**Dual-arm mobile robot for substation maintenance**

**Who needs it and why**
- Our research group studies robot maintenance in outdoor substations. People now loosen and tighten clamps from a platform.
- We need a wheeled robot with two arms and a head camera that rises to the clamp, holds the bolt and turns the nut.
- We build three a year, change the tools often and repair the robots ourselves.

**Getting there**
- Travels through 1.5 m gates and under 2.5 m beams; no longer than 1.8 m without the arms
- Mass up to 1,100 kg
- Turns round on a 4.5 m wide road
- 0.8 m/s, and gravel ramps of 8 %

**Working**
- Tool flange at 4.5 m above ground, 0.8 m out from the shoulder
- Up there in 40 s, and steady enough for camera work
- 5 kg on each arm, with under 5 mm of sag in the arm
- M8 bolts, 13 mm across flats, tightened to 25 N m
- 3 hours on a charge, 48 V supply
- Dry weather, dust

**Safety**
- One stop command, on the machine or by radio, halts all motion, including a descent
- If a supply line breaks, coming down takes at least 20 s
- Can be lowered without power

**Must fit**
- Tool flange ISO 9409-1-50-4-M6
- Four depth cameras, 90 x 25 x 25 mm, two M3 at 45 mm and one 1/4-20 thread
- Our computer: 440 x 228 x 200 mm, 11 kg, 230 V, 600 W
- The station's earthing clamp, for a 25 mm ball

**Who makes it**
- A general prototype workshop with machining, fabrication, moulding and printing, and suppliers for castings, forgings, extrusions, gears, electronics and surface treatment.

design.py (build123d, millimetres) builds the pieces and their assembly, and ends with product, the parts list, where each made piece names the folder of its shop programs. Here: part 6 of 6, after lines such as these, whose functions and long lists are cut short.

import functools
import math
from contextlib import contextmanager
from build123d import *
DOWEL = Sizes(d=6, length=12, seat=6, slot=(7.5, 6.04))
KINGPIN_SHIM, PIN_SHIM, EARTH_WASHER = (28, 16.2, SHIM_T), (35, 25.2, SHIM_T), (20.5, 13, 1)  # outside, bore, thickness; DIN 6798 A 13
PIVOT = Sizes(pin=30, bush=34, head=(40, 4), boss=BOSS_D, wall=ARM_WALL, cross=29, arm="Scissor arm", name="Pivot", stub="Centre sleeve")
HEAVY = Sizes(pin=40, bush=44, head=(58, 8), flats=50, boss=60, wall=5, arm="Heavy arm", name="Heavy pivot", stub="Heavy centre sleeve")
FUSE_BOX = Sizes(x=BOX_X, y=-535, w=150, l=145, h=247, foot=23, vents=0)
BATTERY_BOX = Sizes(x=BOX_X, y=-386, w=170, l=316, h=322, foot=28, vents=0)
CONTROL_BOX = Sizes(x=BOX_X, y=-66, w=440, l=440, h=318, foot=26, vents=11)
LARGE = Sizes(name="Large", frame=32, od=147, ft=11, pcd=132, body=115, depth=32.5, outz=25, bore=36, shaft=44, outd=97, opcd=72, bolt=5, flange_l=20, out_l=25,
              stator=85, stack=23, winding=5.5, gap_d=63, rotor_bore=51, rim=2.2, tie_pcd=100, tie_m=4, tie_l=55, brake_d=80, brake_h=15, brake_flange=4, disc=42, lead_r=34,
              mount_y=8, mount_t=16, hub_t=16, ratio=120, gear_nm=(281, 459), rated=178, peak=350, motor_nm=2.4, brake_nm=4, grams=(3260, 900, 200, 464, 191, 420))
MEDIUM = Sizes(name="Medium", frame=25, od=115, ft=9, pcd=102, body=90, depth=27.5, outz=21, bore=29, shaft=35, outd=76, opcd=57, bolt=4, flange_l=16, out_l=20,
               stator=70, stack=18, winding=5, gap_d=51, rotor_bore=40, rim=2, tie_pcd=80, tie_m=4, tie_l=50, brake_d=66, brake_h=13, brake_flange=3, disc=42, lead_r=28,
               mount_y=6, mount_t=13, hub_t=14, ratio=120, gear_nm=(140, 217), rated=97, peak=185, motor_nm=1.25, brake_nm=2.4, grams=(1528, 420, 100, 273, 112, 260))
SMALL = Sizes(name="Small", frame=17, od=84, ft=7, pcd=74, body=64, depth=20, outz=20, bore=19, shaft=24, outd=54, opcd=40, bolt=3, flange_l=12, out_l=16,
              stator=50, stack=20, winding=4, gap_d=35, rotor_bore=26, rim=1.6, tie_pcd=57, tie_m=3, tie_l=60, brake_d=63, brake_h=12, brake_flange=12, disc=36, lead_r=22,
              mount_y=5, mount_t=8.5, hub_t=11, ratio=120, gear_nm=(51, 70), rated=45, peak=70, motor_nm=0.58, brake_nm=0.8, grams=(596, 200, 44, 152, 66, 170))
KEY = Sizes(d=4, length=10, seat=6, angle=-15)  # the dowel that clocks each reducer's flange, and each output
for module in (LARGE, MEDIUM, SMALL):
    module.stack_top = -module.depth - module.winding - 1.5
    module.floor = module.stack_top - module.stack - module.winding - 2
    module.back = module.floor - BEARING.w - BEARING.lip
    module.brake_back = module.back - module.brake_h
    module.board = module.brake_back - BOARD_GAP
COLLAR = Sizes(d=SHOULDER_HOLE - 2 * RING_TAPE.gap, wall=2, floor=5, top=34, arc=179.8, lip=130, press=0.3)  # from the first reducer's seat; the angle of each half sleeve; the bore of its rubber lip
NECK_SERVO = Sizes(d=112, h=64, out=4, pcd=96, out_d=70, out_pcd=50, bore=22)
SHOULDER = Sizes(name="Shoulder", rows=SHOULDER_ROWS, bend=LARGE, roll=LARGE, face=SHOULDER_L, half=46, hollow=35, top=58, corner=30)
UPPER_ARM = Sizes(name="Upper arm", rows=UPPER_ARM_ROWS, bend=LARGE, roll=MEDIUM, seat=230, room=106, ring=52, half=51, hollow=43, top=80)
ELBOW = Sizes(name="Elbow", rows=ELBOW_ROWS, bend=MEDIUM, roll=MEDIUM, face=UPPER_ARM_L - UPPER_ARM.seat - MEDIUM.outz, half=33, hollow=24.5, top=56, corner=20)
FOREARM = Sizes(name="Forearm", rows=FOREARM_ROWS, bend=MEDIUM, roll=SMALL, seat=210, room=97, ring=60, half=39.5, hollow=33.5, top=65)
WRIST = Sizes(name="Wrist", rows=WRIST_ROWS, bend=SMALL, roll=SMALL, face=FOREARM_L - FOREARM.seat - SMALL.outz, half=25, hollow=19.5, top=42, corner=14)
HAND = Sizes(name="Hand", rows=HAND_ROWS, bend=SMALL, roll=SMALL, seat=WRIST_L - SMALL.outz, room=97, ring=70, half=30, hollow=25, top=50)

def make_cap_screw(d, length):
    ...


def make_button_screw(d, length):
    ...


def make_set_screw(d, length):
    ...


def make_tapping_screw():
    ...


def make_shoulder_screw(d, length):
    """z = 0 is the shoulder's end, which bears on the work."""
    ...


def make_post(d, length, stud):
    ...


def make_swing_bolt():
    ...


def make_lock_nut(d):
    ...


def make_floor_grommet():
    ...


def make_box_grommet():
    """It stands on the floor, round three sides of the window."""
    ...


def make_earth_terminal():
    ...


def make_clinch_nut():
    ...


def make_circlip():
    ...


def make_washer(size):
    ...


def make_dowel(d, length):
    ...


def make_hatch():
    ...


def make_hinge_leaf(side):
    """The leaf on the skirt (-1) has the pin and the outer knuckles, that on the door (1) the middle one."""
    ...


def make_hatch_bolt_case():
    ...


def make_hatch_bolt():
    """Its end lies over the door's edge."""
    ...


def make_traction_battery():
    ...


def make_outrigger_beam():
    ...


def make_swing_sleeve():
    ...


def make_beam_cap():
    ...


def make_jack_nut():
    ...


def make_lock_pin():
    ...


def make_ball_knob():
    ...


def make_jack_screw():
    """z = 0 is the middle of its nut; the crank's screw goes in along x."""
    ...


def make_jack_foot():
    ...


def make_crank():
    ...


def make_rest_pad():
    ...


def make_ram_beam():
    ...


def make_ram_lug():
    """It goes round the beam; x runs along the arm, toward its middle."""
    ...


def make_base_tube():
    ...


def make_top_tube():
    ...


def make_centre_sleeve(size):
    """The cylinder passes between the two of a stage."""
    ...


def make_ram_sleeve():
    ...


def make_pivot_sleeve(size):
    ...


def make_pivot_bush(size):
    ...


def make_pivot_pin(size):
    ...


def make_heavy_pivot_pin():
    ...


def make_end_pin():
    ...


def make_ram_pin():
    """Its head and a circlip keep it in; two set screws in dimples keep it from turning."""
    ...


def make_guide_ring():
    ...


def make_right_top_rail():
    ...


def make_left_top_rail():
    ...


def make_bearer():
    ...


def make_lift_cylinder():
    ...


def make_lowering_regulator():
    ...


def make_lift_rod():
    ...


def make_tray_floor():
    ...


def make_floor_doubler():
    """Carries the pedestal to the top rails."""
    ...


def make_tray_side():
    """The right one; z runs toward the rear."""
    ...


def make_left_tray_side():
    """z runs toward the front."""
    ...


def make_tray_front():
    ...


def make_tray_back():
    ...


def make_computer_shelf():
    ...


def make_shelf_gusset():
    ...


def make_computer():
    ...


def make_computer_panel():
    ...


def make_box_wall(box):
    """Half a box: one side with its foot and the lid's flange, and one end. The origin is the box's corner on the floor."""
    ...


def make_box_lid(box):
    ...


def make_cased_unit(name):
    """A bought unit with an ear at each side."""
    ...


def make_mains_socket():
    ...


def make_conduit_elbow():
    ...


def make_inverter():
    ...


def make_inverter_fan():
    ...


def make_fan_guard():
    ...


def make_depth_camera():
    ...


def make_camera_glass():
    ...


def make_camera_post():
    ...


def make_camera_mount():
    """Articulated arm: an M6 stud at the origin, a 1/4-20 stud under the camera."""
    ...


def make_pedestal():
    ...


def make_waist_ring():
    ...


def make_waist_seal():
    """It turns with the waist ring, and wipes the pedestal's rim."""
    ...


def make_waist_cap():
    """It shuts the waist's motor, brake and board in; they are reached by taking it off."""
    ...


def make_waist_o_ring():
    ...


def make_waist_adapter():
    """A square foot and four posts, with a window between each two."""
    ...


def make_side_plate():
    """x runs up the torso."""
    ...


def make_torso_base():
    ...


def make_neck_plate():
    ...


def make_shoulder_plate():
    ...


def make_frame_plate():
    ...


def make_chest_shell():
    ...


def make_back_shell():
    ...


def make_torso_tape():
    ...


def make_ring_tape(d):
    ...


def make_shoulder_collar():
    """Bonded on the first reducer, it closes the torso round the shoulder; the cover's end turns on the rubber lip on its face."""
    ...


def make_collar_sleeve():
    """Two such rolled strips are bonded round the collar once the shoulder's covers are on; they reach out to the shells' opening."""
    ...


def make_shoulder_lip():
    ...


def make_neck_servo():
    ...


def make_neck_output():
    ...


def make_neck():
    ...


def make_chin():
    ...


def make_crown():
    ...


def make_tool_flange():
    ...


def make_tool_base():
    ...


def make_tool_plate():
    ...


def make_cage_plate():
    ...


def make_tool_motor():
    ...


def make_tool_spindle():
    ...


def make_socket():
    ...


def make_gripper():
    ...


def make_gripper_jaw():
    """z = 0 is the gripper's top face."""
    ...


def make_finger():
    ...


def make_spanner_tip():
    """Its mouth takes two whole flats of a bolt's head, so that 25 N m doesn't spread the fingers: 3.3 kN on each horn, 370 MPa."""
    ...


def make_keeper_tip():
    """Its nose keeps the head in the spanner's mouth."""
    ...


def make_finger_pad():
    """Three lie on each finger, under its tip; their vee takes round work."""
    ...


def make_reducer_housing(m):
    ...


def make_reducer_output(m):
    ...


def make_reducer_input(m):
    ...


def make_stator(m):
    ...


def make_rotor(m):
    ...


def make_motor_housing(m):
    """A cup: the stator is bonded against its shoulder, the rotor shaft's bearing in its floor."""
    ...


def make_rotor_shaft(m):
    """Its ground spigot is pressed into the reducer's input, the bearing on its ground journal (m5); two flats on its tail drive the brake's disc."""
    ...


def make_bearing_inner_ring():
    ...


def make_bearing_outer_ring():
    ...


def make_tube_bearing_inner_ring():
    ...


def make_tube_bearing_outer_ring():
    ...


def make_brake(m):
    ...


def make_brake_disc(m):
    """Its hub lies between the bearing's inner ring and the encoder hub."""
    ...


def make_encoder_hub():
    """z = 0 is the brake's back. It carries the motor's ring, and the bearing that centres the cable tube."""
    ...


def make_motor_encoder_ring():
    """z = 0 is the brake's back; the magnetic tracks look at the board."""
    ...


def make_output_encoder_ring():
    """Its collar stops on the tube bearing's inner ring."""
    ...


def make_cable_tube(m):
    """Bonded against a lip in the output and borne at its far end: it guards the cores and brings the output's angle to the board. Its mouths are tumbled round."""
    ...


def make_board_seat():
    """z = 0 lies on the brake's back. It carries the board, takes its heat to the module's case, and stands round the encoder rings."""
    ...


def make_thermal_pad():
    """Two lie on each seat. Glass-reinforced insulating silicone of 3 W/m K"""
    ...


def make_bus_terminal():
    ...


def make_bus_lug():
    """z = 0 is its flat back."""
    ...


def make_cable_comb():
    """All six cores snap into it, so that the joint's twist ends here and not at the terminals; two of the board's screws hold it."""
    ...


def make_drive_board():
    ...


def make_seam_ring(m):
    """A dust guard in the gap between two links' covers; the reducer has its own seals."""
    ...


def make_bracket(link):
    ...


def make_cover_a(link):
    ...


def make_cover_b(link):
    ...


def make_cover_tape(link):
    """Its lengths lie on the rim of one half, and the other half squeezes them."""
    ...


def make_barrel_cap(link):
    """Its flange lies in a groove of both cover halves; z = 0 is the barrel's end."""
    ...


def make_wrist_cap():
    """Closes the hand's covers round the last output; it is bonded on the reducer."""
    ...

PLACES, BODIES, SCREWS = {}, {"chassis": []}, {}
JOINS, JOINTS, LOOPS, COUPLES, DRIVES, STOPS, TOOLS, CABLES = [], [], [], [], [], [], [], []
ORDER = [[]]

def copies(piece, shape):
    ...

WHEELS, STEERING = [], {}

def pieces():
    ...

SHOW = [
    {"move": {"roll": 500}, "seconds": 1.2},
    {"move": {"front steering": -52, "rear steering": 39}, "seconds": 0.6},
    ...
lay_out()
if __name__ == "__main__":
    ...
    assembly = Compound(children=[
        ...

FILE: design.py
        *copies("Centre sleeve", make_centre_sleeve(PIVOT)),  # Centre sleeve
        *copies("Heavy centre sleeve", make_centre_sleeve(HEAVY)),  # Heavy centre sleeve
        *copies("Base tube", make_base_tube()),  # Base tube
        *copies("Pivot sleeve", make_pivot_sleeve(PIVOT)),  # Pivot sleeve
        *copies("Heavy pivot sleeve", make_pivot_sleeve(HEAVY)),  # Heavy pivot sleeve
        *copies("Pivot bush", make_pivot_bush(PIVOT)),  # Pivot bush
        *copies("Heavy pivot bush", make_pivot_bush(HEAVY)),  # Heavy pivot bush
        *copies("Pivot pin", make_pivot_pin(PIVOT)),  # Pivot pin
        *copies("Heavy pivot pin", make_heavy_pivot_pin()),  # Heavy pivot pin
        *copies("Grub M8x10", make_set_screw(8, 10)),  # Grub M8x10
        *copies("End pin", make_end_pin()),  # End pin

        *copies("Pin shim", make_washer(PIN_SHIM)),  # Pin shim
        *copies("Guide ring", make_guide_ring()),  # Guide ring
        *copies("Ram beam", make_ram_beam()),  # Ram beam
        *copies("Ram lug", make_ram_lug()),  # Ram lug
        *copies("Ram sleeve", make_ram_sleeve()),  # Ram sleeve
        *copies("Lift cylinder", make_lift_cylinder()),  # Lift cylinder
        *copies("Lift rod", make_lift_rod()),  # Lift rod
        *copies("Lowering regulator", make_lowering_regulator()),  # Lowering regulator
        *copies("Ram pin", make_ram_pin()),  # Ram pin
        *copies("Circlip", make_circlip()),  # Circlip
        *copies("Rest pad", make_rest_pad()),  # Rest pad
        *copies("Top tube", make_top_tube()),  # Top tube
        *copies("Right top rail", make_right_top_rail()),  # Right top rail
        *copies("Bearer", make_bearer()),  # Bearer
        *copies("Left top rail", make_left_top_rail()),  # Left top rail
        *copies("Traction battery", make_traction_battery()),  # Traction battery
        *copies("Hatch", make_hatch()),  # Hatch
        *copies("Hinge leaf", make_hinge_leaf(-1)),  # Hinge leaf
        *copies("Hatch leaf", make_hinge_leaf(1)),  # Hatch leaf
        *copies("Hatch bolt", make_hatch_bolt()),  # Hatch bolt
        *copies("Hatch bolt case", make_hatch_bolt_case()),  # Hatch bolt case
        *copies("Button M4x8", make_button_screw(4, 8)),  # Button M4x8
        *copies("Outrigger beam", make_outrigger_beam()),  # Outrigger beam
        *copies("Swing sleeve", make_swing_sleeve()),  # Swing sleeve
        *copies("Beam cap", make_beam_cap()),  # Beam cap
        *copies("Jack nut", make_jack_nut()),  # Jack nut
        *copies("Jack screw", make_jack_screw()),  # Jack screw
        *copies("Jack foot", make_jack_foot()),  # Jack foot
        *copies("Crank", make_crank()),  # Crank
        *copies("Shoulder screw 10x10", make_shoulder_screw(10, 10)),  # Shoulder screw 10x10
        *copies("Swing bolt", make_swing_bolt()),  # Swing bolt
        *copies("Lock pin", make_lock_pin()),  # Lock pin
        *copies("Ball knob", make_ball_knob()),  # Ball knob
        *copies("Tray floor", make_tray_floor()),  # Tray floor
        *copies("Floor doubler", make_floor_doubler()),  # Floor doubler
        *copies("Tray side", make_tray_side()),  # Tray side
        *copies("Left tray side", make_left_tray_side()),  # Left tray side
        *copies("Tray front", make_tray_front()),  # Tray front
        *copies("Tray back", make_tray_back()),  # Tray back
        *copies("Computer shelf", make_computer_shelf()),  # Computer shelf
        *copies("Shelf gusset", make_shelf_gusset()),  # Shelf gusset
        *copies("Waist ring", make_waist_ring()),  # Waist ring
        *copies("Waist seal", make_waist_seal()),  # Waist seal
        *copies("Waist cap", make_waist_cap()),  # Waist cap
        *copies("Waist O-ring", make_waist_o_ring()),  # Waist O-ring
        *copies("Large reducer", make_reducer_housing(LARGE)),  # Large reducer
        *copies("Joint dowel", make_dowel(KEY.d, KEY.length)),  # Joint dowel
        *copies("Large reducer output", make_reducer_output(LARGE)),  # Large reducer output
        *copies("Large reducer input", make_reducer_input(LARGE)),  # Large reducer input
        *copies("Large rotor shaft", make_rotor_shaft(LARGE)),  # Large rotor shaft
        *copies("Large rotor", make_rotor(LARGE)),  # Large rotor
        *copies("Large motor housing", make_motor_housing(LARGE)),  # Large motor housing
        *copies("Bearing outer ring", make_bearing_outer_ring()),  # Bearing outer ring
        *copies("Bearing inner ring", make_bearing_inner_ring()),  # Bearing inner ring
        *copies("Large stator", make_stator(LARGE)),  # Large stator
        *copies("Large brake disc", make_brake_disc(LARGE)),  # Large brake disc
        *copies("Large brake", make_brake(LARGE)),  # Large brake
        *copies("Screw M4x55", make_cap_screw(4, 55)),  # Screw M4x55
        *copies("Encoder hub", make_encoder_hub()),  # Encoder hub
        *copies("Motor encoder ring", make_motor_encoder_ring()),  # Motor encoder ring
        *copies("Tube bearing outer ring", make_tube_bearing_outer_ring()),  # Tube bearing outer ring
        *copies("Tube bearing inner ring", make_tube_bearing_inner_ring()),  # Tube bearing inner ring
        *copies("Large cable tube", make_cable_tube(LARGE)),  # Large cable tube
        *copies("Output encoder ring", make_output_encoder_ring()),  # Output encoder ring
        *copies("Drive board", make_drive_board()),  # Drive board
        *copies("Board seat", make_board_seat()),  # Board seat
        *copies("Thermal pad", make_thermal_pad()),  # Thermal pad
        *copies("Bus terminal", make_bus_terminal()),  # Bus terminal
        *copies("Bus lug", make_bus_lug()),  # Bus lug
        *copies("Cable comb", make_cable_comb()),  # Cable comb
        *copies("Screw M5x20", make_cap_screw(5, 20)),  # Screw M5x20
        *copies("Pedestal", make_pedestal()),  # Pedestal
        *copies("Screw M5x25", make_cap_screw(5, 25)),  # Screw M5x25
        *copies("Screw M8x25", make_cap_screw(8, 25)),  # Screw M8x25
        *copies("Floor grommet", make_floor_grommet()),  # Floor grommet
        *copies("Screw M8x12", make_cap_screw(8, 12)),  # Screw M8x12
        *copies("Computer", make_computer()),  # Computer
        *copies("Computer panel", make_computer_panel()),  # Computer panel
        *copies("Screw M6x12", make_cap_screw(6, 12)),  # Screw M6x12
        *copies("Camera post", make_camera_post()),  # Camera post
        *copies("Screw M4x14", make_cap_screw(4, 14)),  # Screw M4x14
        *copies("Screw M4x16", make_cap_screw(4, 16)),  # Screw M4x16
        *copies("Camera mount", make_camera_mount()),  # Camera mount
        *copies("Depth camera", make_depth_camera()),  # Depth camera
        *copies("Camera glass", make_camera_glass()),  # Camera glass
        *copies("Fuse unit", make_cased_unit("Fuse unit")),  # Fuse unit
        *copies("Screw M4x8", make_cap_screw(4, 8)),  # Screw M4x8
        *copies("Fuse box wall", make_box_wall(FUSE_BOX)),  # Fuse box wall
        *copies("Fuse box lid", make_box_lid(FUSE_BOX)),  # Fuse box lid
        *copies("Box grommet", make_box_grommet()),  # Box grommet
        *copies("Tray battery", make_cased_unit("Tray battery")),  # Tray battery
        *copies("Battery box wall", make_box_wall(BATTERY_BOX)),  # Battery box wall
        *copies("Battery box lid", make_box_lid(BATTERY_BOX)),  # Battery box lid
        *copies("Arm controller", make_cased_unit("Arm controller")),  # Arm controller
        *copies("Camera hub", make_cased_unit("Camera hub")),  # Camera hub
        *copies("Stop receiver", make_cased_unit("Stop receiver")),  # Stop receiver
        *copies("Stop battery", make_cased_unit("Stop battery")),  # Stop battery
        *copies("Brake chopper", make_cased_unit("Brake chopper")),  # Brake chopper
        *copies("Clinch nut", make_clinch_nut()),  # Clinch nut
        *copies("Control box wall", make_box_wall(CONTROL_BOX)),  # Control box wall
        *copies("Control box lid", make_box_lid(CONTROL_BOX)),  # Control box lid
        *copies("Mains socket", make_mains_socket()),  # Mains socket
        *copies("Lock nut M4", make_lock_nut(4)),  # Lock nut M4
        *copies("Conduit elbow", make_conduit_elbow()),  # Conduit elbow
        *copies("Inverter", make_inverter()),  # Inverter
        *copies("Inverter fan", make_inverter_fan()),  # Inverter fan
        *copies("Fan guard", make_fan_guard()),  # Fan guard
        *copies("Earth terminal", make_earth_terminal()),  # Earth terminal
        *copies("Waist adapter", make_waist_adapter()),  # Waist adapter
        *copies("Torso base", make_torso_base()),  # Torso base
        *copies("Frame plate", make_frame_plate()),  # Frame plate
        *copies("Side plate", make_side_plate()),  # Side plate
        *copies("Button M6x25", make_button_screw(6, 25)),  # Button M6x25
        *copies("Shoulder plate", make_shoulder_plate()),  # Shoulder plate
        *copies("Neck plate", make_neck_plate()),  # Neck plate
        *copies("Neck servo", make_neck_servo()),  # Neck servo
        *copies("Neck output", make_neck_output()),  # Neck output
        *copies("Button M6x16", make_button_screw(6, 16)),  # Button M6x16
        *copies("Shoulder bracket", make_bracket(SHOULDER)),  # Shoulder bracket
        *copies("Shoulder cover B", make_cover_b(SHOULDER)),  # Shoulder cover B
        *copies("Shoulder tape", make_cover_tape(SHOULDER)),  # Shoulder tape
        *copies("Screw M3x8", make_cap_screw(3, 8)),  # Screw M3x8
        *copies("Shoulder cover A", make_cover_a(SHOULDER)),  # Shoulder cover A
        *copies("Large seam ring", make_seam_ring(LARGE)),  # Large seam ring
        *copies("Upper arm bracket", make_bracket(UPPER_ARM)),  # Upper arm bracket
        *copies("Upper arm cover B", make_cover_b(UPPER_ARM)),  # Upper arm cover B
        *copies("Upper arm tape", make_cover_tape(UPPER_ARM)),  # Upper arm tape
        *copies("Upper arm cover A", make_cover_a(UPPER_ARM)),  # Upper arm cover A
        *copies("Upper arm cap", make_barrel_cap(UPPER_ARM)),  # Upper arm cap
        *copies("Post M4x8", make_post(4, 8, 6)),  # Post M4x8
        *copies("Post M4x15", make_post(4, 15, 6)),  # Post M4x15
        *copies("Post M4x30", make_post(4, 30, 6)),  # Post M4x30
        *copies("Chest shell", make_chest_shell()),  # Chest shell
        *copies("Back shell", make_back_shell()),  # Back shell
        *copies("Torso tape", make_torso_tape()),  # Torso tape
        *copies("Neck tape", make_ring_tape(NECK_SERVO.d)),  # Neck tape
        *copies("Collar tape", make_ring_tape(COLLAR.d)),  # Collar tape
        *copies("Shoulder collar", make_shoulder_collar()),  # Shoulder collar
        *copies("Collar sleeve", make_collar_sleeve()),  # Collar sleeve
        *copies("Shoulder lip", make_shoulder_lip()),  # Shoulder lip
        *copies("Neck", make_neck()),  # Neck
        *copies("Chin", make_chin()),  # Chin
        *copies("Screw M4x12", make_cap_screw(4, 12)),  # Screw M4x12
        *copies("Screw M3x10", make_cap_screw(3, 10)),  # Screw M3x10
        *copies("Crown", make_crown()),  # Crown
        *copies("Tapping screw", make_tapping_screw()),  # Tapping screw
        *copies("Medium reducer", make_reducer_housing(MEDIUM)),  # Medium reducer
        *copies("Medium reducer output", make_reducer_output(MEDIUM)),  # Medium reducer output
        *copies("Medium reducer input", make_reducer_input(MEDIUM)),  # Medium reducer input
        *copies("Medium rotor shaft", make_rotor_shaft(MEDIUM)),  # Medium rotor shaft
        *copies("Medium rotor", make_rotor(MEDIUM)),  # Medium rotor
        *copies("Medium motor housing", make_motor_housing(MEDIUM)),  # Medium motor housing
        *copies("Medium stator", make_stator(MEDIUM)),  # Medium stator
        *copies("Medium brake disc", make_brake_disc(MEDIUM)),  # Medium brake disc
        *copies("Medium brake", make_brake(MEDIUM)),  # Medium brake
        *copies("Screw M4x50", make_cap_screw(4, 50)),  # Screw M4x50
        *copies("Medium cable tube", make_cable_tube(MEDIUM)),  # Medium cable tube
        *copies("Medium seam ring", make_seam_ring(MEDIUM)),  # Medium seam ring
        *copies("Elbow bracket", make_bracket(ELBOW)),  # Elbow bracket
        *copies("Screw M4x20", make_cap_screw(4, 20)),  # Screw M4x20
        *copies("Elbow cover B", make_cover_b(ELBOW)),  # Elbow cover B
        *copies("Elbow tape", make_cover_tape(ELBOW)),  # Elbow tape
        *copies("Elbow cover A", make_cover_a(ELBOW)),  # Elbow cover A
        *copies("Forearm bracket", make_bracket(FOREARM)),  # Forearm bracket
        *copies("Forearm cover B", make_cover_b(FOREARM)),  # Forearm cover B
        *copies("Forearm tape", make_cover_tape(FOREARM)),  # Forearm tape
        *copies("Small reducer", make_reducer_housing(SMALL)),  # Small reducer
        *copies("Small reducer output", make_reducer_output(SMALL)),  # Small reducer output
        *copies("Small reducer input", make_reducer_input(SMALL)),  # Small reducer input
        *copies("Small rotor shaft", make_rotor_shaft(SMALL)),  # Small rotor shaft
        *copies("Small rotor", make_rotor(SMALL)),  # Small rotor
        *copies("Small motor housing", make_motor_housing(SMALL)),  # Small motor housing
        *copies("Small stator", make_stator(SMALL)),  # Small stator
        *copies("Small brake disc", make_brake_disc(SMALL)),  # Small brake disc
        *copies("Small brake", make_brake(SMALL)),  # Small brake
        *copies("Screw M3x60", make_cap_screw(3, 60)),  # Screw M3x60
        *copies("Small cable tube", make_cable_tube(SMALL)),  # Small cable tube
        *copies("Screw M3x12", make_cap_screw(3, 12)),  # Screw M3x12
        *copies("Forearm cover A", make_cover_a(FOREARM)),  # Forearm cover A
        *copies("Forearm cap", make_barrel_cap(FOREARM)),  # Forearm cap
        *copies("Small seam ring", make_seam_ring(SMALL)),  # Small seam ring
        *copies("Wrist bracket", make_bracket(WRIST)),  # Wrist bracket
        *copies("Screw M3x16", make_cap_screw(3, 16)),  # Screw M3x16
        *copies("Screw M3x20", make_cap_screw(3, 20)),  # Screw M3x20
        *copies("Screw M3x5", make_cap_screw(3, 5)),  # Screw M3x5
        *copies("Wrist cover B", make_cover_b(WRIST)),  # Wrist cover B
        *copies("Wrist tape", make_cover_tape(WRIST)),  # Wrist tape
        *copies("Wrist cover A", make_cover_a(WRIST)),  # Wrist cover A
        *copies("Hand bracket", make_bracket(HAND)),  # Hand bracket
        *copies("Hand cover A", make_cover_a(HAND)),  # Hand cover A
        *copies("Hand cap", make_barrel_cap(HAND)),  # Hand cap
        *copies("Hand cover B", make_cover_b(HAND)),  # Hand cover B
        *copies("Hand tape", make_cover_tape(HAND)),  # Hand tape
        *copies("Wrist cap", make_wrist_cap()),  # Wrist cap
        *copies("Tool flange", make_tool_flange()),  # Tool flange
        *copies("Dowel", make_dowel(DOWEL.d, DOWEL.length)),  # Dowel
        *copies("Tool base", make_tool_base()),  # Tool base
        *copies("Screw M6x25", make_cap_screw(6, 25)),  # Screw M6x25
        *copies("Post M5x45", make_post(5, 45, 8)),  # Post M5x45
        *copies("Tool plate", make_tool_plate()),  # Tool plate
        *copies("Gripper", make_gripper()),  # Gripper
        *copies("Gripper jaw", make_gripper_jaw()),  # Gripper jaw
        *copies("Screw M5x14", make_cap_screw(5, 14)),  # Screw M5x14
        *copies("Finger", make_finger()),  # Finger
        *copies("Finger pad", make_finger_pad()),  # Finger pad
        *copies("Spanner tip", make_spanner_tip()),  # Spanner tip
        *copies("Keeper tip", make_keeper_tip()),  # Keeper tip
        *copies("Post M5x30", make_post(5, 30, 8)),  # Post M5x30
        *copies("Tool motor", make_tool_motor()),  # Tool motor
        *copies("Tool spindle", make_tool_spindle()),  # Tool spindle
        *copies("Post M5x60", make_post(5, 60, 14)),  # Post M5x60
        *copies("Cage plate", make_cage_plate()),  # Cage plate
        *copies("Socket", make_socket()),  # Socket
    ])

    product = {
        "name": "Dual-arm substation robot",
        "yearly": 3,
        "pieces": pieces(),
        "bodies": BODIES,
        "joins": JOINS,
        "joints": JOINTS,
        "loops": LOOPS,
        "couples": COUPLES,
        "stops": STOPS,
        "drives": DRIVES,
        "tools": TOOLS,
        "rolls": {"along": [0, -1, 0], "wheels": WHEELS},
        # Electrics
        # Traction rail, 48 V 100 A, single cores of 25 mm2 (d 10): two 24 V batteries in series, each with fuse and plug behind its hatch; rear isolator; drive controller with fuse and two contactors in series. Charging socket, 25 A: d 8.
        #   Each transaxle, 1 kW, with its brake, differential lock and encoder, and the power unit, 1.2 kW, with its return valve: one d 12 cable from the drive controller.
        #   Each steering actuator, 150 W: d 6. Each steering encoder and the height sensor, 24 V: d 4. The controller sets the axles against each other, never alike.
        #   A d 12 hose joins the power unit and the cylinder's holding valve. The drive controller opens that valve to lower (d 6); without power, the handle in the rear plate does (d 5 Bowden cable).
        #   While that handle is pulled, its switch (d 4) wakes the stop battery on the tray, which then feeds the radio receiver (d 5) and the stop loop. If either channel opens, its relays
        #   feed the return valve, which shuts. This feed goes through the receiver's lead and the lift harness, past the contactors; it and the drive controller's own meet at the valve through diodes.
        #   All oil that leaves the cylinder passes the regulator in its port, 4.5 l/min, also with a burst hose or by the handle.
        #   The drive controller stops the pump at the top of the lift or on a tilt, and doesn't drive with the lift raised. It doesn't raise the lift while the stop battery is low.
        # Lift harness (d 12): the stop loop, the pilot loop, the stop battery's cores, CAN, and 48 V 15 A, fused at the drive controller, to the fuse unit's charger. Both stores together give 4.5 kWh, over 3 hours at 1.3 kW.
        # Tray rail, 48 V 100 A, single cores of 25 mm2 (d 10): tray battery, isolator in the left side, fuse unit, and behind its contactors the arm controller. Inverter: d 12, two cores of 10 mm2, on a fuse of its own.
        #   The rear isolator's auxiliary contact (d 4) lies in the pilot loop (d 4) that holds the tray battery's contactor: that one switch makes the whole machine dead, mains too, but for the stop battery's 24 V while the release handle is pulled.
        #   Braking charges the battery; the chopper (d 8), behind the contactors, takes what a full or parted battery can't, and holds the rail under 56 V.
        # Stop loop, two channels: buttons in the rear plate and the tray's left side (d 6) and the radio receiver (d 6), whose transmitter the operator carries. It cuts every drive:
        #   the drive controller's two contactors feed both transaxles with their brakes, both steering actuators, the pump and the holding valve's solenoid, so that a descent stops too;
        #   the fuse unit's feed the arms with their tools, the waist and HOLD, and its safety relay the neck servo's 24 V.
        #   HOLD, 48 V 6 A (d 7 to the controller, with its 24 V), feeds the boards' logic, gate drivers and brakes, so every brake closes at once, whatever the rail still holds.
        #   The shrouded button in the left side (d 6) feeds HOLD alone while it is pressed: the chosen brake opens with the motors dead, to free an arm by hand.
        # Mains rail, 230 V 6.5 A, three cores: inverter with fuse and RCD (d 8), socket on the control box, computer (d 10). The inverter feeds its own fan.
        #   Earth: inverter and control box lid to studs on the tray (d 3); tray to deck by 16 mm2 (d 7) past the scissor's bushes; the ball on the rear plate takes the station's earthing lead.
        # Arm buses, 48 V, 30 A and 45 A for 10 s, each three loose PTFE cores (d 3.5): +48 V and return of 4 mm2, and one with HOLD and CAN FD. They run from the controller through the conduit
        #   and from board to board through the cable tubes, in which they twist, on to the gripper or nut runner.
        #   Each length of the red and the black core ends in lugs, 8 wide, that pass the tubes; the two lugs of a pole share one 50 A screw terminal, from which the board takes only its own current.
        #   Each length of the grey core ends in keyed three-pole plugs, 6 wide, 3 A (an arm's HOLD takes 2.1), and each board has two sockets. A comb holds all six cores between tube and terminals.
        #   All seven axes of an arm at rated torque and full speed would take 2.2 kW, 45 A. The waist's bus, 15 A, goes through the pedestal. The last board of each bus has its terminator bridged.
        #   Each drive board runs its motor (three orange d 2.7 of 1 mm2, 10.5 A, 20 A for a second), chops 24 V for its brake (blue d 2) and reads both encoder rings.
        #   It turns the current down by its own thermistor at the FETs and the winding's (white d 1.5). It clamps HOLD, and feeds its regulators from that through an RC filter.
        # 24 V 15 A from the fuse unit's converter: controller, camera hub (d 4), stop receiver, and the stop battery's charger. Its switched output, 5 A behind both channels of the safety relay (d 4), joins the neck servo's lead (d 4, in the conduit) at the controller.
        # 5 V by USB from the hub: head camera (d 4, in the conduit), tray and wrist cameras (d 4, outside). USB (d 5) joins hub and computer, Ethernet (d 6) controller and computer.
        # The conduit on the right flank and the wrapped bundle behind the right arm carry spare leads for other tools; the bundle's capped end is tied to the upper arm.
        "cables": CABLES,
        "order": ORDER[0],
        "show": SHOW,
        "spec": {"grams": 950000, "volts": 48, "run_hours": 3},
    }
